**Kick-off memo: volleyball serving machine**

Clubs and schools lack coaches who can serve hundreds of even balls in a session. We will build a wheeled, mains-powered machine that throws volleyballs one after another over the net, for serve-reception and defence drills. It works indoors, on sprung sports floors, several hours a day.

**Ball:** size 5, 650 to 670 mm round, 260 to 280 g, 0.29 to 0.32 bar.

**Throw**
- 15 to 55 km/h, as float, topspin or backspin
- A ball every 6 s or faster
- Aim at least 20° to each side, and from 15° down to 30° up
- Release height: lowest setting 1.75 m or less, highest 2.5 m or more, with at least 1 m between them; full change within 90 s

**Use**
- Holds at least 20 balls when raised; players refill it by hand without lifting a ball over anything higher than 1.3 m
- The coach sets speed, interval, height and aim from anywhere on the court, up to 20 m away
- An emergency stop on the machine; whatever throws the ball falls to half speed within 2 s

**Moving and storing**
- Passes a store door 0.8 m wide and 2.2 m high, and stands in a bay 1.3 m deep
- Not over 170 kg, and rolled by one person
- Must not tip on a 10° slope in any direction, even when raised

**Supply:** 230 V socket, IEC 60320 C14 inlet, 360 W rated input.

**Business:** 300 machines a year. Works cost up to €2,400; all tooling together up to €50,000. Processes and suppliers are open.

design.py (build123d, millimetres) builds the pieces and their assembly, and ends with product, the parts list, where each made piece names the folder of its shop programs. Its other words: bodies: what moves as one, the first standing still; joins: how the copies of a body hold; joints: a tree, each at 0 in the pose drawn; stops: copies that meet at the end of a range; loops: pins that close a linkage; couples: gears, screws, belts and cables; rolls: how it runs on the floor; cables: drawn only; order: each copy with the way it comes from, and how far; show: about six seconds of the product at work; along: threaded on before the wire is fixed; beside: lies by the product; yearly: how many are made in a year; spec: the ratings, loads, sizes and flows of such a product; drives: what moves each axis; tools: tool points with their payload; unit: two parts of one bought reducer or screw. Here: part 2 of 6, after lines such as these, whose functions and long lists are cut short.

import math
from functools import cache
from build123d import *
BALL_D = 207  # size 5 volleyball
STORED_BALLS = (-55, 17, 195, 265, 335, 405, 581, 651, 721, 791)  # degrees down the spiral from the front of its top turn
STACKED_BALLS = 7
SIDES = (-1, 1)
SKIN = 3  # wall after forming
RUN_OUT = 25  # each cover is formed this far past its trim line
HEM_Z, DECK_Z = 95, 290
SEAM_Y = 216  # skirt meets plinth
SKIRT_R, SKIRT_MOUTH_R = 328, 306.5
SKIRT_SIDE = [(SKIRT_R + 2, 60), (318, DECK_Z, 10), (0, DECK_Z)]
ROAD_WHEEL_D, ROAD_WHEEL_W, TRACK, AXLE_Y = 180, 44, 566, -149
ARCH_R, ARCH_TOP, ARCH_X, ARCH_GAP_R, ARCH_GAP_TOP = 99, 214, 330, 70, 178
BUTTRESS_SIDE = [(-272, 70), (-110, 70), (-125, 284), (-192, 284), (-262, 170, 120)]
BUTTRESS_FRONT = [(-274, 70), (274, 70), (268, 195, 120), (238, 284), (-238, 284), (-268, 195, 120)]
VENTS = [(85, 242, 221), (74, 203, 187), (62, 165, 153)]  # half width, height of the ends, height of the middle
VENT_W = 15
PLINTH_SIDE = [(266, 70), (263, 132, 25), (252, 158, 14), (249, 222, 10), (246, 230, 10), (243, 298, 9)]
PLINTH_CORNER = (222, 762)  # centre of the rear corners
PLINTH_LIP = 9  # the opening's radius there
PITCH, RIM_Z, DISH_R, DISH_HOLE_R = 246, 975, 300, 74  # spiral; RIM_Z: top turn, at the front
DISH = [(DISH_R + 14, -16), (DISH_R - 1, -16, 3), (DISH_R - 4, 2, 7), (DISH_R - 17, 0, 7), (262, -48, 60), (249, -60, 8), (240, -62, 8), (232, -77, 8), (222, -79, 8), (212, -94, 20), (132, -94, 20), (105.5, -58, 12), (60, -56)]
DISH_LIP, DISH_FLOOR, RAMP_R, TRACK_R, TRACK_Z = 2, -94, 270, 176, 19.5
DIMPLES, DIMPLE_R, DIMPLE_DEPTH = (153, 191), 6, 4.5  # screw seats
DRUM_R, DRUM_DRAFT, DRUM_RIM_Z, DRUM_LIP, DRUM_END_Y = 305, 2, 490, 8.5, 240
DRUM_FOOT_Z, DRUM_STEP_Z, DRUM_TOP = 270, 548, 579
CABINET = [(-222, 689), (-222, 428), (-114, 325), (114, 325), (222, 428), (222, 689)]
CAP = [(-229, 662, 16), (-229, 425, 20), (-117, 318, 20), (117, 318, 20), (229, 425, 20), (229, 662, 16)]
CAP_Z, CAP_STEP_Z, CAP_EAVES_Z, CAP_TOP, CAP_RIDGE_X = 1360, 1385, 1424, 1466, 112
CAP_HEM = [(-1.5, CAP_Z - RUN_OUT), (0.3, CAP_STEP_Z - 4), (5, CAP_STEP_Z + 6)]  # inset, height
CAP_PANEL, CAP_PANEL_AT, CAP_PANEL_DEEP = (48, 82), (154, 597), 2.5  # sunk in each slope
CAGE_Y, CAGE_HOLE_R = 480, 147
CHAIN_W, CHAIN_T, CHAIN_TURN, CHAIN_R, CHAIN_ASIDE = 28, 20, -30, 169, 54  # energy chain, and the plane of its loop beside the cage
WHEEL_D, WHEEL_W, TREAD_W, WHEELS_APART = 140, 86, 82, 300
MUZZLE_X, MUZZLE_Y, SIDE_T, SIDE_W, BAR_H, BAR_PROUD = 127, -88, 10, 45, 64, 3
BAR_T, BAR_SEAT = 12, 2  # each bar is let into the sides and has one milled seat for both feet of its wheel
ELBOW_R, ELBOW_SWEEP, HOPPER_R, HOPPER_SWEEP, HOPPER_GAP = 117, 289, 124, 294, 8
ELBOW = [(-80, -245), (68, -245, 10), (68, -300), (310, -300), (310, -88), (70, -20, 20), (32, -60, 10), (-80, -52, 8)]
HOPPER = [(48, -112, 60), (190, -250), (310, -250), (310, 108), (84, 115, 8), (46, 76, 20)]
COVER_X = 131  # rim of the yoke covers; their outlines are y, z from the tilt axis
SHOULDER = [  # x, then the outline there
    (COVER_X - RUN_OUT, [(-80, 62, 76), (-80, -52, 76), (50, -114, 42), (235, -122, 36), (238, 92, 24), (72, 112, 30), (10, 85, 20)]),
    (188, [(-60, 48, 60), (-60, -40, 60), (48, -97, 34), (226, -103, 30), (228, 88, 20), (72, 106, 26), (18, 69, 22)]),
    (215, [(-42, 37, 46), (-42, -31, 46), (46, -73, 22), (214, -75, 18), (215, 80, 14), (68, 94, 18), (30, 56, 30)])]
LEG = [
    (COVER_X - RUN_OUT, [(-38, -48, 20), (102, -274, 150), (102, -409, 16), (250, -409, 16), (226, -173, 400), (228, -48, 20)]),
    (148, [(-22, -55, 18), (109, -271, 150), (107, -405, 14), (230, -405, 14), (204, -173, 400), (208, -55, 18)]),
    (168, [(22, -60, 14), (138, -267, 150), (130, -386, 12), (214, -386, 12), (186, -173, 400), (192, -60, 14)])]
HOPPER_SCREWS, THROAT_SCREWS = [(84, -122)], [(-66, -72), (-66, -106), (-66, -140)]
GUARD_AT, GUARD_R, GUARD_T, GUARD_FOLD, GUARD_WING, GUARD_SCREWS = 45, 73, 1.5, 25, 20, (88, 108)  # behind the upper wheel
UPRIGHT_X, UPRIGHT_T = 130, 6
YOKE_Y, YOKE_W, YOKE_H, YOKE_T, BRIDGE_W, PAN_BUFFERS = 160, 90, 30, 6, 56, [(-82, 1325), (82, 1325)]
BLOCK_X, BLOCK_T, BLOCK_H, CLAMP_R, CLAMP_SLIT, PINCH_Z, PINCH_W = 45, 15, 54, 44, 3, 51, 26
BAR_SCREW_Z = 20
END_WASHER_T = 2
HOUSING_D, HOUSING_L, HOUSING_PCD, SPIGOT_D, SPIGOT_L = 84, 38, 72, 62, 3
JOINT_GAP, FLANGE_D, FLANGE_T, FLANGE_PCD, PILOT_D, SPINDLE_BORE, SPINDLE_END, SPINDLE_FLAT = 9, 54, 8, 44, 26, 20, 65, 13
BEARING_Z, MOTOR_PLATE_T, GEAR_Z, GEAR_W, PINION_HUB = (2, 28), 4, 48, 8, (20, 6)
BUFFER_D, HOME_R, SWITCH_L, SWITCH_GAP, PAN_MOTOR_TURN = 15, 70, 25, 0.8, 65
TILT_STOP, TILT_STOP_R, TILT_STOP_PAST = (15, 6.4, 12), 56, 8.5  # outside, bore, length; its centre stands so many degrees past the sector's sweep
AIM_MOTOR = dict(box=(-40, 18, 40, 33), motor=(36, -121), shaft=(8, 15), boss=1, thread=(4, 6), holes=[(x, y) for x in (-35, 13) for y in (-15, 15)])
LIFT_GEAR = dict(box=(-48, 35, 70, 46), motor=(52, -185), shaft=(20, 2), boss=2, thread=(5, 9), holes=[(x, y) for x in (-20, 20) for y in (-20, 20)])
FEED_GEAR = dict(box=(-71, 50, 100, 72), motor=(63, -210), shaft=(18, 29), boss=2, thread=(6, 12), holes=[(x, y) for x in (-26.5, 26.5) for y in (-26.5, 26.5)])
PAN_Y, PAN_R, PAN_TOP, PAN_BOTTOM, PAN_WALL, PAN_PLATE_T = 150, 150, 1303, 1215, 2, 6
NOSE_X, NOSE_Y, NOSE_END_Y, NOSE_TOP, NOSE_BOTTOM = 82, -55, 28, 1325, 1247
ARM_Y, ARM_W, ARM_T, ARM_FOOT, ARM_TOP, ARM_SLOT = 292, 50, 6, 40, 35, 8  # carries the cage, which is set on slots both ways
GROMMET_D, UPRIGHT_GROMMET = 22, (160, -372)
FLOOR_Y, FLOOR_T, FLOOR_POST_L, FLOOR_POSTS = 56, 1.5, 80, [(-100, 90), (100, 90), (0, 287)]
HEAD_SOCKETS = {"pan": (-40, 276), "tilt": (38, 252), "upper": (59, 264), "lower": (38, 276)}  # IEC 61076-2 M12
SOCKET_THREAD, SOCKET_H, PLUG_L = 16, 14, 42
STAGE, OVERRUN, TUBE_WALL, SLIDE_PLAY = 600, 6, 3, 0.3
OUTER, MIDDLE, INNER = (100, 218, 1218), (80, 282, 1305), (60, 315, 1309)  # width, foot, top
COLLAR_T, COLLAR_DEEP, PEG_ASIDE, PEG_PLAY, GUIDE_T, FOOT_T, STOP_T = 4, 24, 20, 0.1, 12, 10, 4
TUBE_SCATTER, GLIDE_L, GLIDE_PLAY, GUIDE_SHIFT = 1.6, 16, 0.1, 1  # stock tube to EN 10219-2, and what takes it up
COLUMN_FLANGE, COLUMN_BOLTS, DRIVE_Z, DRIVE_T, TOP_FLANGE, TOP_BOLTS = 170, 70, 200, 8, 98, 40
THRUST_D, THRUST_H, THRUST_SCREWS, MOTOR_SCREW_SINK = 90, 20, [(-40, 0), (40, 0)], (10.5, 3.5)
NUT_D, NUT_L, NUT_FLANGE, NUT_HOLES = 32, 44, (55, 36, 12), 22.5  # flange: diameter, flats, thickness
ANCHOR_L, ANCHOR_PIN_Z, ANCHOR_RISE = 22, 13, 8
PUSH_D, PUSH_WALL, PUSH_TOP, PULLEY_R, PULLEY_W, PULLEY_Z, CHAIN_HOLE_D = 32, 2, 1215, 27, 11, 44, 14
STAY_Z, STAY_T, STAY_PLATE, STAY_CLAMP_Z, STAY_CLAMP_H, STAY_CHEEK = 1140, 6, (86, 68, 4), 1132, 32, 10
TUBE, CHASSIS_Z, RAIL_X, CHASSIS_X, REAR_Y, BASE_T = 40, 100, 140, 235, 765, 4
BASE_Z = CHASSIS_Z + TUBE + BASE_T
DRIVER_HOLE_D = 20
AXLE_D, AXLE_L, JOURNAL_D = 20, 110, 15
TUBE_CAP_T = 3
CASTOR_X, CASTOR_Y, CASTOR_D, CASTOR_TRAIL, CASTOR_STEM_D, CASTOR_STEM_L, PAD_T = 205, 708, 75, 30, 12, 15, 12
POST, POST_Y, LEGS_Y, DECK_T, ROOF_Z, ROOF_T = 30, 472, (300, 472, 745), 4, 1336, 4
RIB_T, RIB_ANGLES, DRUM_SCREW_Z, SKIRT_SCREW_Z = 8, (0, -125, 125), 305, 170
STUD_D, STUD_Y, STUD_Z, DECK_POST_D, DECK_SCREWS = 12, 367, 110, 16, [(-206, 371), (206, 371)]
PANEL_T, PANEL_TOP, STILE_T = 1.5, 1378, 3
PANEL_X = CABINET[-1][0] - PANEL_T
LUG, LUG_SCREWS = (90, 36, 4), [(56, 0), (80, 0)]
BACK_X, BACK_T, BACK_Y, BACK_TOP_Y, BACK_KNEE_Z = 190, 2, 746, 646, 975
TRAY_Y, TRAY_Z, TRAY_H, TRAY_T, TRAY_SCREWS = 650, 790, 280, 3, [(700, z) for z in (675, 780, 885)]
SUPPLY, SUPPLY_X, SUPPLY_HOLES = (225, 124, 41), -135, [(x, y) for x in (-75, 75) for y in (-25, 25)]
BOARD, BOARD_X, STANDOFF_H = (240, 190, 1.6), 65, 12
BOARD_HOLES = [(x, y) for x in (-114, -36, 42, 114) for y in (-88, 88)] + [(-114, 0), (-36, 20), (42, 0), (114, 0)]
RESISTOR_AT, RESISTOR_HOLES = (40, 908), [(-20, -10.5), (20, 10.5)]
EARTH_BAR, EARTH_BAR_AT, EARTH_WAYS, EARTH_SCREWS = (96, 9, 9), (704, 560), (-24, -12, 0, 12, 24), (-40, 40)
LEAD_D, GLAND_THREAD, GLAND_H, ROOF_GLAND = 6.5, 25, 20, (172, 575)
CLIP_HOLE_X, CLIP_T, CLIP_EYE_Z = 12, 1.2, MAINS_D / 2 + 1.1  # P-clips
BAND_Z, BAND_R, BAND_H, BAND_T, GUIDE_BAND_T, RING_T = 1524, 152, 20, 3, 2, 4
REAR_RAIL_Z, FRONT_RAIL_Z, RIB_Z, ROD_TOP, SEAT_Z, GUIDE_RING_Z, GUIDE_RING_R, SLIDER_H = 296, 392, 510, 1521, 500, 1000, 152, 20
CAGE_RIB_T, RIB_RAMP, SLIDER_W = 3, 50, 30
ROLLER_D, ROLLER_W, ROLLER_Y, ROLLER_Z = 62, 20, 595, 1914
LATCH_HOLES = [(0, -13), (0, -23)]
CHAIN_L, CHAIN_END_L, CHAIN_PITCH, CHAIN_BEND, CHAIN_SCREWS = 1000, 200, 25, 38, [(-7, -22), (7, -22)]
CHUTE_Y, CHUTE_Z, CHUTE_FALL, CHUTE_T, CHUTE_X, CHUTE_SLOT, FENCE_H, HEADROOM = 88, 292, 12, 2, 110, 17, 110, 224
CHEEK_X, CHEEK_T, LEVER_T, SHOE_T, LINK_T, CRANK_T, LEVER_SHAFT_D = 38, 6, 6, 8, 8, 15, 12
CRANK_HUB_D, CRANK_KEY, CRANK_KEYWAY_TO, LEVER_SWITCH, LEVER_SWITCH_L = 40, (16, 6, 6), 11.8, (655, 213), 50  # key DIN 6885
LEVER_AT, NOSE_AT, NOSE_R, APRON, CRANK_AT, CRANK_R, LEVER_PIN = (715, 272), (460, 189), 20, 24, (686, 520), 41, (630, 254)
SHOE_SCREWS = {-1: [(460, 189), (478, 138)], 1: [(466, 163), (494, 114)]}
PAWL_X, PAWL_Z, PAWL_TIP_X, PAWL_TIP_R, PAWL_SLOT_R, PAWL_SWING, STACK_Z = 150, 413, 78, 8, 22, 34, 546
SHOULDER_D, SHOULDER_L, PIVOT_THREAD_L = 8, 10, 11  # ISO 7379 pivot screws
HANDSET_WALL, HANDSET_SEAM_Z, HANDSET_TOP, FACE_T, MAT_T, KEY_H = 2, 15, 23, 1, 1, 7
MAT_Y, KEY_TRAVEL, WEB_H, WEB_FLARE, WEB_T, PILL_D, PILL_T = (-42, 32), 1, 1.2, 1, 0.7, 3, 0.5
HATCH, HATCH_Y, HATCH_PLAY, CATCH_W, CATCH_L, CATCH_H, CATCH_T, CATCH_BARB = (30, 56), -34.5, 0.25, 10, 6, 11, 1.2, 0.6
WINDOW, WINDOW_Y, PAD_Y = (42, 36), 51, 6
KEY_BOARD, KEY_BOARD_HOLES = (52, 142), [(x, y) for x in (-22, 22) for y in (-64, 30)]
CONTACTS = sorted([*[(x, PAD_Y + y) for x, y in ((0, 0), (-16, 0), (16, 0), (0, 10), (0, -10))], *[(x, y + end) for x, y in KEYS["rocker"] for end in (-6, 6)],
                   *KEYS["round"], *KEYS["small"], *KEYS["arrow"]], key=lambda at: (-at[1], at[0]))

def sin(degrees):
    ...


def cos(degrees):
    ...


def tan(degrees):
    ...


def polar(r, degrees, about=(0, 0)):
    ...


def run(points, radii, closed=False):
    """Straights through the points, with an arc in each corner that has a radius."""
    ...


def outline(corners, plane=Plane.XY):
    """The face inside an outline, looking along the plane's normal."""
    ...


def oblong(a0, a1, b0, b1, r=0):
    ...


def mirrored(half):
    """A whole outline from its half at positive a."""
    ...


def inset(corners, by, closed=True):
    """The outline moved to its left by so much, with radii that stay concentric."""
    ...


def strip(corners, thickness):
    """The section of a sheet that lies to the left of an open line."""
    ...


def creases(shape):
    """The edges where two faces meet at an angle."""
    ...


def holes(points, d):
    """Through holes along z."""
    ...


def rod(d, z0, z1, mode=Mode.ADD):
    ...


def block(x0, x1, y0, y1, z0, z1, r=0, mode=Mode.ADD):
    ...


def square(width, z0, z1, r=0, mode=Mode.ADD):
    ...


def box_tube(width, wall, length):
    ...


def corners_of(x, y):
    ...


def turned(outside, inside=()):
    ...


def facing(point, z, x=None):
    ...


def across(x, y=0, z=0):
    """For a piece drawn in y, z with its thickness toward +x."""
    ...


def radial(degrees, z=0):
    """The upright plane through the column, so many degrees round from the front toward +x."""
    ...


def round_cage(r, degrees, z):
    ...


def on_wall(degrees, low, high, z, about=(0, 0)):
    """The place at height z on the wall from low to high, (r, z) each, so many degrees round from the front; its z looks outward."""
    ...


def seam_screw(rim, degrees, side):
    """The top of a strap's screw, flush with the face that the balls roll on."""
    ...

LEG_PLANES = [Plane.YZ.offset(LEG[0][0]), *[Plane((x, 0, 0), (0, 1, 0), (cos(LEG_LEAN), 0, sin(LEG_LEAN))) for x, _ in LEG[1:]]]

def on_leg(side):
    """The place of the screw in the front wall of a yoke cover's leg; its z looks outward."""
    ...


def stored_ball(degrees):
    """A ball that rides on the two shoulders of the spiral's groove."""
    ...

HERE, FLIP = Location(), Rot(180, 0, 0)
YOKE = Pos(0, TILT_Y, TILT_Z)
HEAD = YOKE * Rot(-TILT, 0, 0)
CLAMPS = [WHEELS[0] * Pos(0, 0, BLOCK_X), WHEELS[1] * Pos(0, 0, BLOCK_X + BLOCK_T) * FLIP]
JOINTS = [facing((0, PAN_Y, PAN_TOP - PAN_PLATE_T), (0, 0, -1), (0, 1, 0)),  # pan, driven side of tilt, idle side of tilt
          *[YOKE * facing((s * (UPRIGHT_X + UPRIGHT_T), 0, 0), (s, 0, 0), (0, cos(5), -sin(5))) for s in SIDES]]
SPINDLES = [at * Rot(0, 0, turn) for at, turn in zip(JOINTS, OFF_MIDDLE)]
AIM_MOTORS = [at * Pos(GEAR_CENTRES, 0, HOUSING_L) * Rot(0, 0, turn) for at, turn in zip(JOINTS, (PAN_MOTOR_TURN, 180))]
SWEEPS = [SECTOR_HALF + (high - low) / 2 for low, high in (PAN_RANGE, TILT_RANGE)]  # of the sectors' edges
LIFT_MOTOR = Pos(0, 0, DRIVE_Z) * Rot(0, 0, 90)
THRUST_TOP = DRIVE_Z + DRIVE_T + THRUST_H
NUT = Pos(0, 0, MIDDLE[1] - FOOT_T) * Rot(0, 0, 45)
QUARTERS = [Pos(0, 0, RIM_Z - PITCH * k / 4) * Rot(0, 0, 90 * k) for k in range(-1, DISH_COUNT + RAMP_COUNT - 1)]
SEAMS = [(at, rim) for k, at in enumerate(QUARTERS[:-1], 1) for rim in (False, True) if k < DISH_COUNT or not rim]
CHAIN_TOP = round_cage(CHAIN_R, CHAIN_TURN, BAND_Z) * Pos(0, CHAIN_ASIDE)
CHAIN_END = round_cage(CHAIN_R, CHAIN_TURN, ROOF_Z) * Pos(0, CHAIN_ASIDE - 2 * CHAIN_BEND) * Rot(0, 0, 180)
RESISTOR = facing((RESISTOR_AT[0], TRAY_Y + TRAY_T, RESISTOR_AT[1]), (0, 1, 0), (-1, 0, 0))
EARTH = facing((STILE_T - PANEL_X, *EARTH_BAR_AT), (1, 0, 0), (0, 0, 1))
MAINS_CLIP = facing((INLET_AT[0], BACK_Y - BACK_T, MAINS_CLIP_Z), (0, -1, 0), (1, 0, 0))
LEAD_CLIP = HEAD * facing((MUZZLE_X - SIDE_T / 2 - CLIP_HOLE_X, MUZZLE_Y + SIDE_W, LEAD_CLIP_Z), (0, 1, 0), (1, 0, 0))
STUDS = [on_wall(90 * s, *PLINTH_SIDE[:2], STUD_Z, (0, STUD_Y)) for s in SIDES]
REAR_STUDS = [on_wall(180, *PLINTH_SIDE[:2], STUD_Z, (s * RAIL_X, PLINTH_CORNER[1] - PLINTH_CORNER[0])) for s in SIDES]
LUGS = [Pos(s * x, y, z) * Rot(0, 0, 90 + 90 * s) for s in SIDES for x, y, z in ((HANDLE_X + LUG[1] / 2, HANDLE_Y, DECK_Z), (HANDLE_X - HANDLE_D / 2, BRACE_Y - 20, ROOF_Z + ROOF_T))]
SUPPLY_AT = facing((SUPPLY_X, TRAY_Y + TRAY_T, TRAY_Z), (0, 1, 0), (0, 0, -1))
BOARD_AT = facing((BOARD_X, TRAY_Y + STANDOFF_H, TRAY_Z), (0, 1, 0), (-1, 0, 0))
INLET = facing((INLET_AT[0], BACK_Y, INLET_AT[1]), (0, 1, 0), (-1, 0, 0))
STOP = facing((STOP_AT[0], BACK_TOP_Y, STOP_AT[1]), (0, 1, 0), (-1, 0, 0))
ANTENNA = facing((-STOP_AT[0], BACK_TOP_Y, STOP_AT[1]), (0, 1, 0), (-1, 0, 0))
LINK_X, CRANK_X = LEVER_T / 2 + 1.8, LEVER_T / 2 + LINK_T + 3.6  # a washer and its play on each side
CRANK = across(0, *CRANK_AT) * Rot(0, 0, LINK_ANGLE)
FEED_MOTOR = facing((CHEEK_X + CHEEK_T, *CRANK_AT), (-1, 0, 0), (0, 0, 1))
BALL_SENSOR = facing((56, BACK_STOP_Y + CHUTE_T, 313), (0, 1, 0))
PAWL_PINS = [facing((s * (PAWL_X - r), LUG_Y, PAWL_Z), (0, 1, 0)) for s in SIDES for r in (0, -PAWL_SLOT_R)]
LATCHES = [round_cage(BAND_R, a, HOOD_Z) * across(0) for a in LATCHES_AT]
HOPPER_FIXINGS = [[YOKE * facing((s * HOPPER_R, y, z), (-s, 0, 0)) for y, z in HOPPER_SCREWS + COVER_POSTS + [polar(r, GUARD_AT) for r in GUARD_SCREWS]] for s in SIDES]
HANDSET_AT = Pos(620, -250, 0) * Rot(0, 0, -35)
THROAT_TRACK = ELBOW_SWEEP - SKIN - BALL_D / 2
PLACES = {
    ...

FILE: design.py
    "Ball": [*[stored_ball(a) for a in STORED_BALLS],
             *[Pos(0, CAGE_Y, STACK_Z + k * BALL_D) * Rot(20 + 50 * k, 70 * k, 0) for k in range(STACKED_BALLS)],
             HEAD * Pos(0, *polar(THROAT_TRACK, -58)) * Rot(30, 40, 0)],
    # electrics
    "Grommet": [YOKE * facing((s * UPRIGHT_X, *UPRIGHT_GROMMET), (s, 0, 0)) for s in SIDES],
    "Brake resistor": [RESISTOR], "Earth bar": [EARTH], "Inlet boot": [INLET], "Mains clip": [MAINS_CLIP], "Lead clip": [LEAD_CLIP],
    "Tray": [Pos(0, TRAY_Y, TRAY_Z)],
    "Power supply": [SUPPLY_AT], "Controller board": [BOARD_AT],
    "Standoff": [BOARD_AT * Pos(x, y, -STANDOFF_H) for x, y in BOARD_HOLES],
    "Mains inlet": [INLET], "Emergency stop": [STOP], "Stop button nut": [STOP * Pos(0, 0, -BACK_T) * FLIP],
    # handset
    "Handset back": [HANDSET_AT], "Handset front": [HANDSET_AT], "Handset face": [HANDSET_AT * Pos(0, 0, HANDSET_TOP - FACE_T)],
    "Handset board": [HANDSET_AT * Pos(0, 0, HANDSET_SEAM_Z)], "Key mat": [HANDSET_AT * Pos(0, 0, HANDSET_SEAM_Z + BOARD[2])],
    "Display": [HANDSET_AT * Pos(0, WINDOW_Y, HANDSET_SEAM_Z + BOARD[2])],
    "Carbon pill": [HANDSET_AT * Pos(x, y, HANDSET_SEAM_Z + BOARD[2] + KEY_TRAVEL) for x, y in CONTACTS], "Battery hatch": [HANDSET_AT * Pos(0, HATCH_Y)],
}

# ---------------------------------------------------------------- screws, and the holes that they need

THREAD_PITCH = {2: 0.4, 3: 0.5, 4: 0.7, 5: 0.8, 6: 1, 8: 1.25, 10: 1.5, 12: 1.75, SOCKET_THREAD: 1.5, GLAND_THREAD: 1.5}
PILOTS = {2.9: 2.3, 4.2: 3.3}  # for sheet-metal screws
CLEARANCE = {2: 2.4, 2.9: 3.4, 3: 3.4, 4: 4.5, 4.2: 4.5, 5: 5.5, 6: 6.6, 8: 9, 10: 11}
SUNK_HEADS = {3: (6.72, 1.86, 2)}  # ISO 10642: diameter, height, key
SCREW_NAMES = {"ISO7380": "Button screw", "ISO4762": "Cap screw", "ISO10642": "Countersunk screw", "ISO4026": "Set screw", "TAPPING": "Sheet screw"}
NUT_NAMES = {"ISO10511": "Nyloc nut", "ISO4035": "Thin nut"}
SCREWS, STANDARD, HOLES = {}, {}, {}


def sizes_of(size):
    """Standard, diameter and length."""
    standard, thread = size.split()
    return standard, *map(float, thread.lstrip("M").split("x"))


def fasten(group, size, places, through=(), into=None, name=None, ahead=0):
    """A row of screws with their heads at the places; the thread starts so far ahead. Other threaded parts have a name."""
    standard, d, length = sizes_of(size)
    if not name:
        name = size.replace(standard, SCREW_NAMES[standard])
        STANDARD[name] = size
    known = PLACES.setdefault(name, [])
    SCREWS[group] = [(f"{name}-{len(known) + k}", at) for k, at in enumerate(places, 1)]
    known += places
    for piece in (*through, into):
        HOLES.setdefault(piece, []).extend((at * Pos(0, 0, -ahead), d, length, piece == into, standard == "ISO4026") for at in places)


def nuts(group, size, grip):
    """A nut on each screw of a group, so far from its head."""
    standard = size.split()[0]
    name, places = size.replace(standard, NUT_NAMES[standard]), [at * Pos(0, 0, -grip) * FLIP for _, at in SCREWS[group]]
    STANDARD[name] = size
    fasten(f"{group} nuts", f"{size}x0", places, name=name)


def holes_in(piece):
    """(place, thread, screw length, tapped, for a set screw) of each screw hole, in the piece's coordinates."""
    found = {}
    for place in PLACES[piece]:
        for at, *sizes in HOLES.get(piece, []):
            local = place.inverse() * at
            found[tuple(round(v, 2) + 0 for v in local.position)] = (local, *sizes)
    return list(found.values())


def screw_holes(piece, wide=0):
    """Clearance holes, wider by wide, and tapped holes that run two pitches past the screw, drilled three pitches further."""
    with BuildPart() as cutters:
        for at, d, length, tapped, set_screw in holes_in(piece):
            if set_screw or d in PILOTS or not tapped:
                r = PILOTS.get(d, d) / 2 if tapped else (CLEARANCE[d] + wide) / 2
                side = [(r, 4 + set_screw), (r, -length - 1), (0, -length - 1)]
            else:
                pitch = THREAD_PITCH[d]
                core, end = (d - pitch) / 2, -length - 2 * pitch
                side = [(d / 2, 1), (d / 2, end), (core, end), (core, end - 3 * pitch), (0, end - 3 * pitch - core * tan(31))]
            revolve(outline([(0, side[0][1]), *side], Plane(at * Rot(90, 0, 0))), Axis(at))
    add(cutters.part, mode=Mode.SUBTRACT)


def slots(piece, turn):
    """Draws a piece's clearance holes out into slots."""
    with BuildPart() as cutters:
        for at, d, length, tapped, _ in holes_in(piece):
            if d == 6 and not tapped:
                with BuildSketch(Plane(at)) as slot:
                    SlotCenterToCenter(ARM_SLOT, CLEARANCE[d], rotation=turn)
                extrude(slot.sketch, -length)
    add(cutters.part, mode=Mode.SUBTRACT)


def heads(at, points, z=0, flip=False):
    return [at * Pos(x, y, z) * (FLIP if flip else HERE) for x, y in points]


def both_sides(x, points):
    return [facing((s * x, y, z), (s, 0, 0)) for s in SIDES for y, z in points]


def circle_of(d):
    return [polar(d / 2, a) for a in range(45, 360, 90)]


def on_cap(a, b, t, z=CAP_Z + 9):
    """A place on the cap's hem, between corners a and b."""
    (x0, y0, _), (x1, y1, _) = CAP[a], CAP[b]
    return on_wall(math.degrees(math.atan2(y1 - y0, x1 - x0)), *[(-by, z) for by, z in CAP_HEM[:2]], z, (x0 + (x1 - x0) * t, y0 + (y1 - y0) * t))


def home_switch(joint, seat, into, target, name="Home switch", length=SWITCH_L):
    """An inductive switch, set by its thread, for a target that passes so far from the seat of its lock nut."""
    behind = length + SWITCH_GAP - target
    fasten(f"{joint} home", "barrel M8x8", [seat * Pos(0, 0, behind)], into=into, name=name, ahead=behind)
    fasten(f"{joint} home nut", "nut M8x4", [seat], name="Lock nut")


# Machine screws without a nut are bought with a polyamide locking patch, DIN 267-28.
PIVOT = dict(name="Pivot screw", ahead=SHOULDER_L)
ON_SHOULDER = Pos(0, 0, SHOULDER_L)
fasten("axles", "ISO7380 M6x12", [at * Pos(0, 0, 1.6) for at in PLACES["Axle washer"]], into="Stub axle")
fasten("plinth sides", "ISO7380 M5x12", STUDS, ["Plinth"], "Side stud")
fasten("plinth back", "ISO7380 M5x8", REAR_STUDS, ["Plinth"], "Rear stud")
fasten("deck", "ISO7380 M5x12", heads(HERE, DECK_SCREWS, DECK_Z), ["Deck"], "Deck post")
fasten("drum", "ISO7380 M4x10", [on_wall(a, (DRUM_R, DECK_Z), (DRUM_R - tan(DRUM_DRAFT), DECK_Z + 1), DRUM_SCREW_Z) for a in RIB_ANGLES], ["Drum"], "Drum rib")
fasten("skirt", "ISO7380 M4x10", [on_wall(a, *SKIRT_SIDE[:2], SKIRT_SCREW_Z) for a in RIB_ANGLES[1:]], ["Skirt"], "Drum rib")
fasten("shell posts", "TAPPING 4.2x9.5", both_sides(CABINET[-1][0], [(POST_Y, DRUM_SCREW_Z)]), ["Cabinet shell"], "Cabinet post")
fasten("shell stiles", "ISO7380 M4x10", both_sides(CABINET[-1][0], [(662, DRUM_SCREW_Z)]), ["Cabinet shell", "Stile"])
nuts("shell stiles", "ISO10511 M4", PANEL_T + STILE_T)
fasten("cap sides", "ISO7380 M4x16", [on_cap(0, 1, 0.6), on_cap(4, 5, 0.4)], ["Cap", "Cabinet shell"], "Roof plate")
fasten("cap front", "TAPPING 2.9x13", [on_cap(1, 2, 0.5), on_cap(3, 4, 0.5)], ["Cap"], "Cabinet shell")
PLACES["Cap spacer"] = [at * Pos(0, 0, -SKIN) * FLIP for _, at in SCREWS["cap sides"] + SCREWS["cap front"]]
fasten("back top", "ISO7380 M4x6", [facing((x, BACK_TOP_Y, ROOF_Z - 22), (0, 1, 0)) for x in (-165, 0, 165)], ["Back panel"], "Roof plate")
fasten("back foot", "ISO7380 M4x6", heads(HERE, [(x, BACK_Y + 13) for x in (-100, 0, 100)], DECK_Z + BACK_T), ["Back panel"], "Deck")
fasten("handle feet", "ISO7380 M6x16", [h for at in LUGS[::2] for h in heads(at, LUG_SCREWS, LUG[2])], ["Handle lug", "Deck"])
nuts("handle feet", "ISO10511 M6", LUG[2] + DECK_T)
fasten("handle tops", "ISO7380 M6x16", [h for at in LUGS[1::2] for h in heads(at, LUG_SCREWS, LUG[2])], ["Handle lug", "Roof plate"])
nuts("handle tops", "ISO10511 M6", LUG[2] + ROOF_T)
fasten("tray", "ISO7380 M4x12", both_sides(PANEL_X, TRAY_SCREWS), ["Stile", "Tray"])
nuts("tray", "ISO10511 M4", STILE_T + TRAY_T)
fasten("supply", "ISO7380 M4x6", heads(SUPPLY_AT, SUPPLY_HOLES, -TRAY_T, True), ["Tray"])
fasten("board", "ISO7380 M3x10", heads(BOARD_AT, BOARD_HOLES, BOARD[2]))
fasten("inlet", "ISO7380 M3x10", heads(INLET, [(-20, 0), (20, 0)], 3), ["Back panel"])
nuts("inlet", "ISO10511 M3", 3 + BACK_T)
fasten("antenna", "stud M8x8", [ANTENNA], ["Back panel"], name="Antenna")
fasten("antenna nut", "nut M8x4", [ANTENNA * Pos(0, 0, -BACK_T) * FLIP], name="Lock nut")
for metal, at, grip in ((["Tray"], facing((-55, TRAY_Y, TRAY_Z - 120), (0, -1, 0), (0, 0, -1)), TRAY_T),  # earth studs, on masked spots
                        (["Cabinet shell", "Stile"], facing((CABINET[-1][0], 668, 610), (1, 0, 0), (0, 1, 0)), PANEL_T + STILE_T),
                        (["Back panel"], facing((-80, BACK_Y, 470), (0, 1, 0), (0, 0, 1)), BACK_T)):
    fasten(f"{metal[0]} earth", "ISO7380 M4x12", [at], metal)
    nuts(f"{metal[0]} earth", "ISO10511 M4", grip + 0.8)
    PLACES.setdefault("Earth tag", []).append(SCREWS[f"{metal[0]} earth nuts"][0][1])
fasten("earth bar", "ISO7380 M4x10", heads(EARTH, [(x, 0) for x in EARTH_SCREWS], -STILE_T, True), ["Stile"])
fasten("mains clip", "ISO7380 M4x10", heads(MAINS_CLIP, [(CLIP_HOLE_X, 0)], -BACK_T, True), ["Back panel"])
nuts("mains clip", "ISO10511 M4", BACK_T + CLIP_T)
fasten("resistor", "ISO7380 M3x5", heads(RESISTOR, RESISTOR_HOLES, 2), into="Tray")
fasten("roof glands", "gland M25x4", [CHAIN_END * Pos(0, 0, ROOF_T), Pos(*ROOF_GLAND, ROOF_Z + ROOF_T)], into="Roof plate", name="Cable gland")
fasten("cage gland", "gland M25x4", [CHAIN_TOP * Pos(0, 0, RING_T)], into="Cage ring", name="Cable gland")
fasten("yoke gland", "gland M25x4", heads(PLACES["Yoke bridge"][0], [(0, 0)], YOKE_T), into="Yoke bridge", name="Yoke gland")
fasten("seams", "ISO10642 M3x6", [at * seam_screw(rim, 45, s) for at, rim in SEAMS for s in SIDES])
for number, quarter in enumerate(QUARTERS):
    fasten(f"dish {number}", "ISO7380 M5x12", heads(quarter, [(0, -r) for r in DIMPLES], DISH_FLOOR - DIMPLE_DEPTH), into="Spiral arm")

fasten("lever shaft", "ISO7380 M6x16", both_sides(CHEEK_X + CHEEK_T, [LEVER_AT]), ["Chute web", "Feeder cheek"], "Lever shaft")
fasten("shoes", "ISO7380 M5x12", [facing((s * (LEVER_T / 2 + SHOE_T), y, z), (s, 0, 0)) for s in SIDES for y, z in SHOE_SCREWS[s]])
fasten("feed motor", "ISO7380 M6x16", heads(FEED_MOTOR, FEED_GEAR["holes"], CHEEK_T), ["Feeder cheek"])
fasten("crank", "ISO4026 M6x10", [PLACES["Feed crank"][0] * facing((-FEED_GEAR["shaft"][0] / 2 - 10, 0, CRANK_T / 2), (-1, 0, 0))], into="Feed crank")
fasten("crank pin", "ISO7379 M6x11", [CRANK * Pos(CRANK_R, 0, CRANK_X) * FLIP * ON_SHOULDER], **PIVOT)
fasten("lever pin", "ISO7379 M6x11", [across(LEVER_T / 2, *LEVER_PIN) * ON_SHOULDER], into="Feed lever", **PIVOT)
fasten("pawl pins", "ISO7379 M6x11", [at * ON_SHOULDER for at in PAWL_PINS], into="Pawl lug", **PIVOT)
fasten("roller pin", "ISO7379 M6x11", [across(-ROLLER_W / 2 - 0.2, ROLLER_Y, ROLLER_Z) * ON_SHOULDER], into="Roller lug", **PIVOT)
for group in ("lever pin", "pawl pins", "roller pin"):
    nuts(group, "ISO4035 M6", SHOULDER_L + CHEEK_T)

fasten("lift motor", "ISO7380 M5x12", heads(LIFT_MOTOR, LIFT_GEAR["holes"], DRIVE_T - MOTOR_SCREW_SINK[1]), ["Drive plate"])
fasten("thrust housing", "ISO4762 M5x20", heads(HERE, THRUST_SCREWS, DRIVE_Z, True), ["Drive plate"], "Thrust housing")
fasten("column", "ISO4762 M10x80", heads(HERE, corners_of(COLUMN_BOLTS, COLUMN_BOLTS), BASE_Z - BASE_T, True), ["Base plate", "Column post", "Drive plate"], "Column flange")
fasten("lead nut", "ISO7380 M6x20", heads(NUT, [(s * NUT_HOLES, 0) for s in SIDES], -NUT_FLANGE[2], True), into="Middle foot")
for stage, washers in (("Middle", PLACES["End washer"][2:6]), ("Inner", PLACES["End washer"][6:])):
    fasten(f"{stage.lower()} guide", "ISO7380 M5x20", [at * Pos(0, 0, END_WASHER_T) for at in washers], into=f"{stage} foot")
fasten("fixed anchor", f"anchor M6x{THRUST_H}", [Pos(*polar(PULLEY_R, -45), THRUST_TOP + ANCHOR_RISE) * Rot(0, 0, 45)], into="Thrust housing", name="Chain anchor", ahead=ANCHOR_RISE)
fasten("fixed anchor nut", "ISO4035 M6x0", [Pos(*polar(PULLEY_R, -45), THRUST_TOP)], name="Thin nut M6")
fasten("moving anchor", f"anchor M6x{ANCHOR_L}", [Pos(*polar(PULLEY_R, 135), INNER[1]) * Rot(0, 0, 45)], ["Inner foot"], name="Chain anchor")
nuts("moving anchor", "ISO10511 M6", FOOT_T)
for stage, (width, _, top), inside in (("Outer", OUTER, MIDDLE[0]), ("Middle", MIDDLE, INNER[0])):
    level, proud = top - COLLAR_DEEP / 2, (inside - width) / 2 + GLIDE_PLAY + GLIDE_L
    seats = [Rot(0, 0, a) * facing((width / 2, s * PEG_ASIDE, level), (1, 0, 0)) for a in (0, 90) for s in SIDES]
    fasten(f"{stage.lower()} collar", "ISO7380 M5x8", [facing((-width / 2, -PEG_ASIDE, level), (-1, 0, 0))], [f"{stage} collar"], f"{stage} tube")  # its tip is a peg in shear
    fasten(f"{stage.lower()} glides", "glide M8x8", [at * Pos(0, 0, proud) for at in seats], [f"{stage} collar"], f"{stage} tube", name="Glide screw", ahead=proud)
    fasten(f"{stage.lower()} glides nuts", "nut M8x4", seats, name="Lock nut")
fasten("inner stops", "ISO4762 M5x6", [facing((0, s * INNER[0] / 2, MIDDLE[2] - COLLAR_DEEP - STAGE - OVERRUN - 4.25), (0, s, 0)) for s in SIDES], into="Inner tube")
fasten("stay plate", "ISO7380 M5x12", heads(PLACES["Stay plate"][0], corners_of(STAY_PLATE[0] / 2 - 8, STAY_PLATE[1] / 2 - 8), STAY_PLATE[2]), ["Stay plate", "Cabinet shell"], "Stay backing")
fasten("stay strap", "ISO7380 M5x12", heads(PLACES["Stay strap"][0], corners_of((OUTER[0] + STAY_CHEEK) / 2, STAY_CLAMP_H / 2 - 7), STAY_PLATE[2]), ["Stay strap"], "Stay cheek")
fasten("pan box", "ISO7380 M6x16", heads(HERE, corners_of(TOP_BOLTS, TOP_BOLTS), NOSE_TOP), ["Head plate"], "Top flange")
fasten("arm foot", "ISO7380 M6x12", heads(HERE, [(s * 14, ARM_Y - ARM_FOOT + 14) for s in SIDES], PAN_TOP + ARM_T), ["Cage arm"], "Pan plate")
fasten("arm top", "ISO7380 M6x12", heads(HERE, [(s * 14, ARM_Y + ARM_TOP - 9) for s in SIDES], BAND_Z + RING_T), ["Cage ring"], "Cage arm")
fasten("energy chain", "ISO7380 M4x10", heads(CHAIN_TOP, CHAIN_SCREWS, RING_T), ["Cage ring"])
fasten("chain end", "ISO7380 M4x10", heads(CHAIN_END, CHAIN_SCREWS, ROOF_T), ["Roof plate"])
fasten("floor posts", "post M5x6", heads(HERE, FLOOR_POSTS, PAN_TOP - PAN_PLATE_T, True), into="Pan plate", name="Floor post")
fasten("pan floor", "ISO7380 M5x8", heads(PLACES["Pan box floor"][0], FLOOR_POSTS, 0, True), ["Pan box floor"])
for kind, names in (("Aim", ("pan", "tilt")), ("Wheel", ("upper", "lower"))):
    fasten(f"{kind} sockets", "socket M16x8", heads(HERE, map(HEAD_SOCKETS.get, names), PAN_TOP), into="Pan plate", name=f"{kind} socket")
    fasten(f"{kind} plugs", "plug M12x8", heads(HERE, map(HEAD_SOCKETS.get, names), PAN_TOP + SOCKET_H), name=f"{kind} plug")
fasten("latches", "ISO7380 M3x5", [h for at in LATCHES for h in heads(at, LATCH_HOLES, 2)], into="Cage band")
fasten("sliders", "ISO7380 M4x30", [at * facing((0, SLIDER_W / 2, SLIDER_H / 2), (0, 1, 0)) for at in PLACES["Cage slider"]], into="Cage slider")

for number, (joint, carrier, carried) in enumerate((("pan", "Pan plate", "Yoke base"), ("tilt", "Yoke upright", "Muzzle side"), ("idle", "Yoke upright", "Muzzle side"))):
    grip = SIDE_T if number else YOKE_T
    fasten(f"{joint} flange", f"ISO7380 M5x{16 if number else 12}", heads(SPINDLES[number], circle_of(FLANGE_PCD), -JOINT_GAP - grip, True), [carried])
    if joint == "idle":
        fasten("idle housing", "ISO7380 M5x45", heads(JOINTS[number], circle_of(HOUSING_PCD), HOUSING_L), into=carrier)
        continue
    plate_name, top = f"{joint.title()} motor plate", HOUSING_L + MOTOR_PLATE_T
    fasten(f"{joint} housing", "ISO7380 M5x50", heads(JOINTS[number], circle_of(HOUSING_PCD), top), [plate_name, "Joint housing"], carrier)
    fasten(f"{joint} motor", "ISO7380 M4x8", heads(AIM_MOTORS[number], AIM_MOTOR["holes"], MOTOR_PLATE_T), [plate_name])
    fasten(f"{joint} pinion", "ISO4026 M4x6", [PLACES["Pinion"][number] * facing((AIM_MOTOR["shaft"][0] / 2 + 5, 0, -2.6), (1, 0, 0))], into="Pinion")
    home_switch(joint, JOINTS[number] * Pos(*polar(HOME_R, SWEEPS[number] - 3), HOUSING_L) * FLIP, plate_name, GEAR_Z - HOUSING_L)
# Just past the ranges, the pan buffers meet the head plate and the sector meets the tilt stops
fasten("pan buffers", "stud M4x13", [facing((x, YOKE_Y - YOKE_W / 2, z), (0, -1, 0)) for x, z in PAN_BUFFERS], into="Yoke base", name="Rubber buffer")
nuts("pan buffers", "ISO10511 M4", YOKE_T)
fasten("tilt stops", "ISO7380 M6x25", [at * Pos(0, 0, TILT_STOP[2]) for at in PLACES["Tilt stop"]], into="Tilt motor plate")
nuts("tilt stops", "ISO10511 M6", TILT_STOP[2] + MOTOR_PLATE_T)
home_switch("lift", facing((-OUTER[0] / 2, 0, MIDDLE[1] - FOOT_T / 2), (-1, 0, 0)), "Outer tube", (OUTER[0] - MIDDLE[0] - 6) / 2)
home_switch("feed", across(CHEEK_X + CHEEK_T, *LEVER_SWITCH), "Feeder cheek", CHEEK_X + CHEEK_T - LEVER_T / 2, "Lever switch", LEVER_SWITCH_L)
fasten("ball sensor", "barrel M8x8", [BALL_SENSOR * Pos(0, 0, SWITCH_L - 7)], ["Chute"], name="Ball sensor", ahead=SWITCH_L - 7)
fasten("ball sensor nuts", "nut M8x4", [BALL_SENSOR, BALL_SENSOR * Pos(0, 0, -CHUTE_T) * FLIP], name="Lock nut")
for side, hand in enumerate(("Right", "Left")):
    inside = [at * Pos(0, 0, SKIN) for at in HOPPER_FIXINGS[side]]
    fasten(f"{hand} hopper", "ISO7380 M5x16", inside[:1], [f"{hand} hopper half"], "Yoke upright")
    fasten(f"{hand} guard", "ISO7380 M5x16", [at * Pos(0, 0, GUARD_T) for at in inside[3:]], ["Wheel guard", f"{hand} hopper half"], "Yoke upright")
    fasten(f"{hand} cover", "ISO7380 M5x25", inside[1:3], [f"{hand} hopper half", "Yoke upright"], "Cover post")
    fasten(f"{hand} leg", "ISO7380 M5x16", [PLACES["Short cover post"][side] * Pos(0, 0, -UPRIGHT_T) * FLIP], ["Yoke upright"], "Short cover post")
    fasten(f"{hand} shin", "ISO7380 M4x8", [YOKE * on_leg(SIDES[side])], [f"{hand} yoke cover"], "Cover stud")
    fasten(f"{hand} throat", "ISO7380 M5x12", [HEAD * facing((SIDES[side] * (ELBOW_R - SKIN), y, z), (-SIDES[side], 0, 0)) for y, z in THROAT_SCREWS], [f"{hand} throat half"], "Muzzle side")

for number, (bar, clamp) in enumerate(zip(PLACES["Muzzle bar"], CLAMPS), 1):
    fasten(f"bar {number}", "ISO7380 M5x25", heads(bar, corners_of(MUZZLE_X - SIDE_T / 2, BAR_SCREW_Z), BAR_T), ["Muzzle bar"], "Muzzle side")
    for way, holder in zip(SIDES, ("Bearing block", "Motor clamp")):
        fasten(f"{holder} {number}", "ISO7380 M5x25", heads(bar, [(way * (BLOCK_X + BLOCK_T / 2), s * BAR_SCREW_Z) for s in SIDES], BAR_T), ["Muzzle bar"], holder)
    fasten(f"pinch {number}", "ISO7380 M5x25", [clamp * facing((-PINCH_W / 2, PINCH_Z, BLOCK_T / 2), (-1, 0, 0))], into="Motor clamp")
    fasten(f"shaft end {number}", "ISO7380 M5x12", [PLACES["End washer"][number - 1] * Pos(0, 0, END_WASHER_T)])
fasten("lead clip", "ISO7380 M4x10", heads(LEAD_CLIP, [(CLIP_HOLE_X, 0)], CLIP_T), into="Muzzle side")
fasten("handset", "tapping M2x10", heads(HANDSET_AT, KEY_BOARD_HOLES, HANDSET_SEAM_Z - 3.5, True), name="Handset screw")


# ---------------------------------------------------------------- formed covers
# Each *_body(0) is a cover's outside and *_body(SKIN) its inside, which is the forming tool.

@cache
def skirt_body(wall):
    foot = HEM_Z - RUN_OUT
    with BuildPart() as arches:
        extrude(outline(inset([(AXLE_Y - ARCH_R - 3, foot - 10), (AXLE_Y + ARCH_R + 3, foot - 10), (AXLE_Y + ARCH_R - 5, ARCH_TOP, ARCH_R - 1), (AXLE_Y - ARCH_R + 5, ARCH_TOP, ARCH_R - 1)], wall), Plane.YZ), ARCH_X + 10, both=True)
        extrude(outline(inset(mirrored([(ARCH_X + 4, foot - 20), (ARCH_X - 14, ARCH_TOP + 20)]), wall), Plane.XZ), SKIRT_R, both=True, mode=Mode.INTERSECT)
        fillet([e for e in arches.edges() if abs(e.center().X) > TRACK / 2 and e.center().Z > foot], 12 - wall)
    with BuildPart() as buttresses:
        extrude(outline(inset(BUTTRESS_SIDE, wall), Plane.YZ), SKIRT_R, both=True)
        extrude(outline(inset(BUTTRESS_FRONT, wall), Plane.XZ), SKIRT_R, both=True, mode=Mode.INTERSECT)
        fillet([e for e in buttresses.edges() if abs((e @ 0).Z - (e @ 1).Z) > 0.01], 22 - wall)
    with BuildPart() as body:
        revolve(outline([(0, foot - 10), *inset(SKIRT_SIDE, wall, False)], Plane.YZ), Axis.Z)
        add(buttresses.part)
        add(arches.part)
        split(bisect_by=Plane.XY.offset(foot + 5))
        fillet([e for e in creases(body.part) if e.center().Z > foot + 6], 4 + wall)
    return body.part


def vent(half, ends, middle):
    with BuildSketch() as slot:
        SlotArc(Edge.make_three_point_arc((-half, ends), (0, middle), (half, ends)), VENT_W)
    return slot.face()


ARCH_GAP = [(AXLE_Y - ARCH_GAP_R, 0), (AXLE_Y + ARCH_GAP_R, 0), (AXLE_Y + ARCH_GAP_R, ARCH_GAP_TOP, ARCH_GAP_R), (AXLE_Y - ARCH_GAP_R, ARCH_GAP_TOP, ARCH_GAP_R)]


def make_skirt():
    with BuildPart() as skirt:
        add(skirt_body(0))
        add(skirt_body(SKIN), mode=Mode.SUBTRACT)
        split(bisect_by=Plane.XY.offset(HEM_Z))
        split(bisect_by=Plane.XZ.offset(-SEAM_Y))
        with Locations((0, 0, DECK_Z)):
            Cylinder(SKIRT_MOUTH_R, 4 * SKIN, mode=Mode.SUBTRACT)
        for side in SIDES:
            extrude(outline(ARCH_GAP, Plane.YZ.offset(side * ARCH_X)), 30, both=True, mode=Mode.SUBTRACT)
        for slot in VENTS:
            extrude(Plane.XZ * vent(*slot), SKIRT_R + 10, dir=(0, -1, 0), mode=Mode.SUBTRACT)
        screw_holes("Skirt")
    return skirt.part


@cache
def plinth_body(wall):
    x, y = PLINTH_CORNER
    foot, top = PLINTH_SIDE[0][1], PLINTH_SIDE[-1][1]
    side = inset([*PLINTH_SIDE, (x, top)], wall, False)
    edge = [(0, foot), *[(a - x, max(b, foot) if k else foot, r) for k, (a, b, r) in enumerate(side)]]
    with BuildPart() as body:
        extrude(outline(mirrored([(a + x, b, r) for a, b, r in edge[1:-1]]), Plane.XZ.offset(-y)), y - SEAM_Y + 2 * RUN_OUT)
        extrude(outline(edge, Plane.YZ.shift_origin((0, y, 0))), x, both=True)
        for corner, start in ((x, (1, 0, 0)), (-x, (0, 1, 0))):
            revolve(outline(edge, Plane((corner, y, 0), start, Vector(start).cross(Vector(0, 0, 1)))), Axis((corner, y, 0), (0, 0, 1)), 90)
    return body.part


PLINTH_MOUTH = oblong(-PLINTH_CORNER[0] - PLINTH_LIP, PLINTH_CORNER[0] + PLINTH_LIP, SEAM_Y - 20, PLINTH_CORNER[1] + PLINTH_LIP, PLINTH_LIP)


def make_plinth():
    with BuildPart() as plinth:
        add(plinth_body(0))
        add(plinth_body(SKIN), mode=Mode.SUBTRACT)
        split(bisect_by=Plane.XY.offset(HEM_Z))
        split(bisect_by=Plane.XZ.offset(-SEAM_Y - 3), keep=Keep.BOTTOM)
        extrude(outline(PLINTH_MOUTH, Plane.XY.offset(DECK_Z)), 20, mode=Mode.SUBTRACT)
        screw_holes("Plinth")
    return plinth.part


def drum_rim(degrees):
    """Radius and height of the corner of the drum's falling rim."""
    z = DRUM_RIM_Z - PITCH * degrees / 360
    return DRUM_R - (z - DECK_Z) * tan(DRUM_DRAFT), z


@cache
def drum_body(wall):
    foot, (r, top), low = DRUM_FOOT_Z - RUN_OUT, drum_rim(-200), drum_rim(180)[1]
    with BuildPart() as body:
        revolve(outline([(0, foot), (DRUM_R + (DECK_Z - foot) * tan(DRUM_DRAFT) - wall, foot), (r - wall, top), (0, top)], Plane.YZ), Axis.Z)
        loft([outline(oblong(150, SKIRT_R, 0, 2 * PITCH), radial(a, drum_rim(a)[1] - wall)) for a in range(-168, 169, 12)], mode=Mode.SUBTRACT)
        fillet(max(body.edges().filter_by(GeomType.BSPLINE), key=lambda e: e.length), 7 - wall)
        extrude(outline(mirrored([(75, low), (95, DRUM_TOP - wall), (SKIRT_R, DRUM_TOP - wall), (SKIRT_R, 2 * low)]), Plane.XZ), -SKIRT_R, mode=Mode.SUBTRACT)
        revolve(outline([(0, low), (160, low), (250, 2 * low), (0, 2 * low)], Plane.YZ), Axis.Z, mode=Mode.SUBTRACT)
    return body.part


def drum_mouth():
    lip = lambda degrees: polar(drum_rim(degrees)[0] - DRUM_LIP, degrees - 90)
    return Face(Wire([*[Edge.make_three_point_arc(lip(a), lip(a + 21), lip(a + 42)) for a in range(-168, 168, 42)], Edge.make_line(lip(168), lip(-168))]))


def drum_step():
    """The lowest dish passes over the wall here."""
    near, far = ([polar(r, a) for a in (95, 115, 136)] for r in (DRUM_R - 34, DRUM_R + 6))
    return Face(Wire([Edge.make_three_point_arc(*far), Edge.make_line(far[2], near[2]), Edge.make_three_point_arc(*near[::-1]), Edge.make_line(near[0], far[0])]))


def make_drum():
    with BuildPart() as drum:
        add(drum_body(0))
        extrude(outline(oblong(-SKIRT_R, SKIRT_R, -SKIRT_R, DRUM_END_Y), Plane.XY.offset(DRUM_FOOT_Z)), 2 * PITCH, mode=Mode.INTERSECT)
        extrude(drum_mouth(), RIM_Z, dir=(0, 0, 1), mode=Mode.SUBTRACT)
        add(drum_body(SKIN), mode=Mode.SUBTRACT)
        extrude(Pos(0, 0, DRUM_STEP_Z) * drum_step(), 100, dir=(0, 0, 1), mode=Mode.SUBTRACT)
        screw_holes("Drum")
    return drum.part


def helical(section, half_angle):
    """Sections of a piece of the spiral, which falls toward +x across the front."""
    return [outline(section, radial(a, -PITCH * a / 360)) for a in (half_angle * k / 4 for k in range(-4, 5))]


def dimples(wall, height):
    """The two level screw seats in a dish's floor."""
    floor = DISH_FLOOR - DIMPLE_DEPTH
    side = inset([(0, floor), (DIMPLE_R, floor), (DIMPLE_R + height * tan(50), floor + height)], -wall, False)
    with BuildPart() as seats:
        for r in DIMPLES:
            revolve(outline([*side, (0, side[-1][1])], Plane.XZ.offset(r)), Axis((0, -r, 0), (0, 0, 1)))
    return seats.part


@cache
def dish_shell():
    """A quarter turn as formed, with its ends and its hole trimmed; the origin lies on the axis, level with the middle of the rim."""
    with BuildPart() as seats:
        add(dimples(SKIN, 8.5))
        loft(helical(oblong(100, 230, DISH_FLOOR - SKIN / 2, 0), 20), mode=Mode.SUBTRACT)
    with BuildPart() as shell:
        loft(helical(strip(DISH, SKIN), 48))
        add(seats.part)
        add(dimples(0, 10), mode=Mode.SUBTRACT)
        split(bisect_by=radial(45).offset(0.5))
        split(bisect_by=radial(-45).offset(-0.5), keep=Keep.BOTTOM)
        Cylinder(DISH_HOLE_R, 2 * PITCH, mode=Mode.SUBTRACT)
        with Locations(*[(0, -r) for r in DIMPLES]):
            Cylinder(2.75, 2 * PITCH, mode=Mode.SUBTRACT)
        with Locations(*[seam_screw(rim, 45 * s, -s) for rim in (False, True) for s in SIDES]):  # straps tie each end to the next quarter
            CounterSinkHole(CLEARANCE[3] / 2, SUNK_HEADS[3][0] / 2, 2 * SKIN, 90)
    return shell.part


def make_spiral_dish():
    with BuildPart() as dish:
        add(dish_shell(), rotation=(0, 0, 45))
        Cylinder(DISH_R + DISH_LIP, 2 * PITCH, rotation=(0, 0, 90), mode=Mode.INTERSECT)
    return dish.part


def make_drum_ramp():  # a dish without its rim
    with BuildPart() as ramp:
        add(dish_shell(), rotation=(0, 0, 45))
        Cylinder(RAMP_R, 2 * PITCH, rotation=(0, 0, 90), mode=Mode.INTERSECT)
    return ramp.part


@cache
def cap_body(wall):
    fall = (CAP_TOP - CAP_EAVES_Z) / (CABINET[-1][0] - CAP_RIDGE_X)
    roof = mirrored([(250, CAP_Z - 60), (250, CAP_TOP - fall * (250 - CAP_RIDGE_X)), (CAP_RIDGE_X - 14, CAP_TOP, 30)])
    with BuildPart() as crown:
        loft([outline(inset(CAP, by + wall), Plane.XY.offset(z)) for by, z in ((2, CAP_Z), (7, CAP_TOP + 5))])
        extrude(outline(inset(roof, wall), Plane.XZ), -2 * CAGE_Y, mode=Mode.INTERSECT)
        fillet([e for e in crown.edges() if min((e @ 0).Z, (e @ 1).Z) > CAP_STEP_Z and not (e.length > 300 and abs(e.center().X) < 200)], 8 - wall)
        (x0, z0), (x1, z1, _), (x, y), (width, length) = *roof[1:3], CAP_PANEL_AT, CAP_PANEL
        for side in SIDES:
            floor = Plane((side * x, y, z0 + (z1 - z0) * (x - x0) / (x1 - x0)), (0, 1, 0), (side * (z1 - z0), 0, x0 - x1)).offset(-CAP_PANEL_DEEP - wall)
            panel = oblong(-length / 2, length / 2, -width / 2, width / 2, 5)
            loft([outline(inset(panel, -wall * tan(22.5) - up), floor.offset(up)) for up in (0, 2 * CAP_PANEL_DEEP)], ruled=True, mode=Mode.SUBTRACT)
    with BuildPart() as body:
        loft([outline(inset(CAP, by + wall), Plane.XY.offset(z - wall / 4)) for by, z in CAP_HEM], ruled=True)
        add(crown.part)
    return body.part


def cage_opening(r):
    """The way up for cage and energy chain."""
    with BuildSketch() as opening:
        with Locations((0, CAGE_Y)):
            Circle(r)
        add(round_cage(CHAIN_R, CHAIN_TURN, 0) * outline(oblong(-60, CHAIN_W / 2 + 5, CHAIN_ASIDE - CHAIN_T / 2 - 6, CHAIN_ASIDE + CHAIN_T / 2 + 6, 6)))
    return opening.face()


def make_cap():
    with BuildPart() as cap:
        add(cap_body(0))
        add(cap_body(SKIN), mode=Mode.SUBTRACT)
        split(bisect_by=Plane.XY.offset(CAP_Z))
        extrude(Pos(0, 0, CAP_STEP_Z + 20) * cage_opening(CAGE_HOLE_R), 100, dir=(0, 0, 1), mode=Mode.SUBTRACT)
        screw_holes("Cap")
    return cap.part


def pillow(levels, planes, radii, wall):
    """A body through three outlines, with its two upper edges rounded, less the wall."""
    wires = [run([plane.from_local_coords(c[:2]) for c in corners], [c[2] for c in corners], True).edges() for (_, corners), plane in zip(levels, planes)]
    counts = [max(2, round(sum(e.length for e in same) / 27)) for same in zip(*wires)]
    foot, waist, top = ([e @ (k / n) for e, n in zip(wire, counts) for k in range(n)] for wire in wires)
    along = lambda ring, k: ((ring[(k + 1) % len(ring)] - ring[k]).normalized() + (ring[k] - ring[k - 1]).normalized()).normalized()
    ribs = [run([a, b, c, c + planes[2].z_dir.cross(along(top, k)) * 20], [0, *radii, 0]).edges() for k, (a, b, c) in enumerate(zip(foot, waist, top))]
    rings = []
    for edge, t in ((0, 0), (1, 0), (1, 0.5), (1, 1), (3, 0), (3, 0.5), (3, 1)):
        ring = [rib[edge] @ t for rib in ribs]
        points = [p + (rib[edge] % t).cross(along(ring, k)).normalized() * wall for k, (p, rib) in enumerate(zip(ring, ribs))]
        if flat := {(0, 0): planes[0], (3, 1): planes[2].offset(-wall)}.get((edge, t)):
            points = [p.project_to_plane(flat) for p in points]
        rings.append(Wire([Edge.make_spline(points, periodic=True, parameters=list(range(len(points) + 1)))]))
    bands = [face for a, b in ((0, 2), (1, 4), (3, 5), (4, 7)) for face in Shell.make_loft(rings[a:b]).faces()]
    return Solid(Shell([Face(rings[0]), *bands, Face(rings[-1])]))


@cache
def cover_body(wall):
    """The yoke cover at +x."""
    with BuildPart() as body:
        add(pillow(SHOULDER, [Plane.YZ.offset(x) for x, _ in SHOULDER], (14, 8), wall))
        add(pillow(LEG, LEG_PLANES, (8, 8), wall))
    return body.part


@cache
def cover_shell():
    with BuildPart() as shell:
        add(cover_body(0))
        split(bisect_by=Plane.YZ.offset(COVER_X))
        add(cover_body(SKIN), mode=Mode.SUBTRACT)
    return shell.part


def make_left_yoke_cover():
    with BuildPart() as cover:
        add(cover_shell())
        screw_holes("Left yoke cover")
    return cover.part


def make_right_yoke_cover():
    with BuildPart() as cover:
        mirror(cover_shell(), Plane.YZ)
        screw_holes("Right yoke cover")
    return cover.part


@cache
def throat_body(r, sweep, wall, floor=0):
    """Half of a trough of radius r that curves round the tilt axis at sweep; with floor it levels off at that depth."""
    far = 2 * r + 10
    if floor:
        turn = math.degrees(math.acos((floor - r - 10) / (sweep - r - 10)))
        belly = [((sweep - floor * cos(turn)) / sin(turn), -floor, r + 9), (sweep, -sweep * tan(45 - turn / 2), sweep)]
    else:
        belly = [(sweep, -sweep, sweep)]
    plan = inset([(-far, -(floor or sweep), r + 10), *belly, (sweep, far, r + 10), (-far, far, r + 10)], wall)
    with BuildPart() as body:
        extrude(outline(plan, Plane.YZ.offset(-1)), r - wall + 1)
        fillet(body.edges().group_by(Axis.X)[-1], r - wall)
    return body.part


@cache
def throat_shell(hopper):
    sizes, floor = ((HOPPER_R, HOPPER_SWEEP), 0) if hopper else ((ELBOW_R, ELBOW_SWEEP), WHEELS_APART / 2 + ELBOW_R)
    with BuildPart() as shell:
        add(throat_body(*sizes, 0, floor))
        extrude(outline(HOPPER if hopper else ELBOW, Plane.YZ.offset(HOPPER_GAP if hopper else 0)), MUZZLE_X, mode=Mode.INTERSECT)
        add(throat_body(*sizes, SKIN, floor), mode=Mode.SUBTRACT)
    return shell.part


def make_left_hopper_half():
    with BuildPart() as half:
        add(throat_shell(True))
        screw_holes("Left hopper half")
    return half.part


def make_right_hopper_half():
    with BuildPart() as half:
        mirror(throat_shell(True), Plane.YZ)
        screw_holes("Right hopper half")
    return half.part


def make_left_throat_half():
    with BuildPart() as half:
        add(throat_shell(False))
        screw_holes("Left throat half")
    return half.part


def make_right_throat_half():
    with BuildPart() as half:
        mirror(throat_shell(False), Plane.YZ)
        screw_holes("Right throat half")
    return half.part


# ---------------------------------------------------------------- chassis and cabinet frame (MIG welded)

def make_side_rail():
    with BuildPart() as rail:
        box_tube(TUBE, 2, REAR_Y - AXLE_Y - TUBE)
    return rail.part


def make_end_tube():
    with BuildPart() as tube:
        box_tube(TUBE, 2, 2 * CHASSIS_X)
    return tube.part


def make_cross_tube():
    with BuildPart() as tube:
        box_tube(TUBE, 2, 2 * RAIL_X - TUBE)
        with Locations(*[facing((0, 0, RAIL_X - TUBE / 2 + s * COLUMN_BOLTS), (0, 1, 0)) for s in SIDES]):
            Hole(DRIVER_HOLE_D / 2, TUBE)  # the column's screws go in from below
    return tube.part


def make_base_plate():
    with BuildPart() as plate:
        extrude(outline(mirrored([(70, -290, 30), (CHASSIS_X, AXLE_Y - TUBE / 2, 20), (CHASSIS_X, REAR_Y + TUBE / 4, 10)])), BASE_T)
        block(-CHUTE_SLOT, CHUTE_SLOT, 415, 620, 0, BASE_T, 8, Mode.SUBTRACT)  # the feed lever dips through
        holes(THRUST_SCREWS, DRIVER_HOLE_D)
        screw_holes("Base plate")
    return plate.part


STUB_AXLE = [(AXLE_D, -AXLE_L, -0.3), (JOURNAL_D - 0.1, -0.3, ROAD_WHEEL_W + 0.3)]


def make_stub_axle():
    with BuildPart() as axle:
        turned(STUB_AXLE)
        rod(AXLE_D, -AXLE_L, 1 - AXLE_L)  # sawn end
        screw_holes("Stub axle")
    return axle.part


def make_tube_cap():
    """Closes an end of the front tube, and carries the stub axle's load into the tube's side walls."""
    with BuildPart() as cap:
        square(TUBE, 0, TUBE_CAP_T, 4)
    return cap.part


def make_castor_pad():
    x, y = CASTOR_X - RAIL_X - TUBE / 2, REAR_Y - TUBE / 2 - CASTOR_Y
    with BuildPart() as pad:
        block(-x, x, -y, y, 0, PAD_T, 6)
        holes([(0, 0)], CASTOR_STEM_D)  # M12
    return pad.part
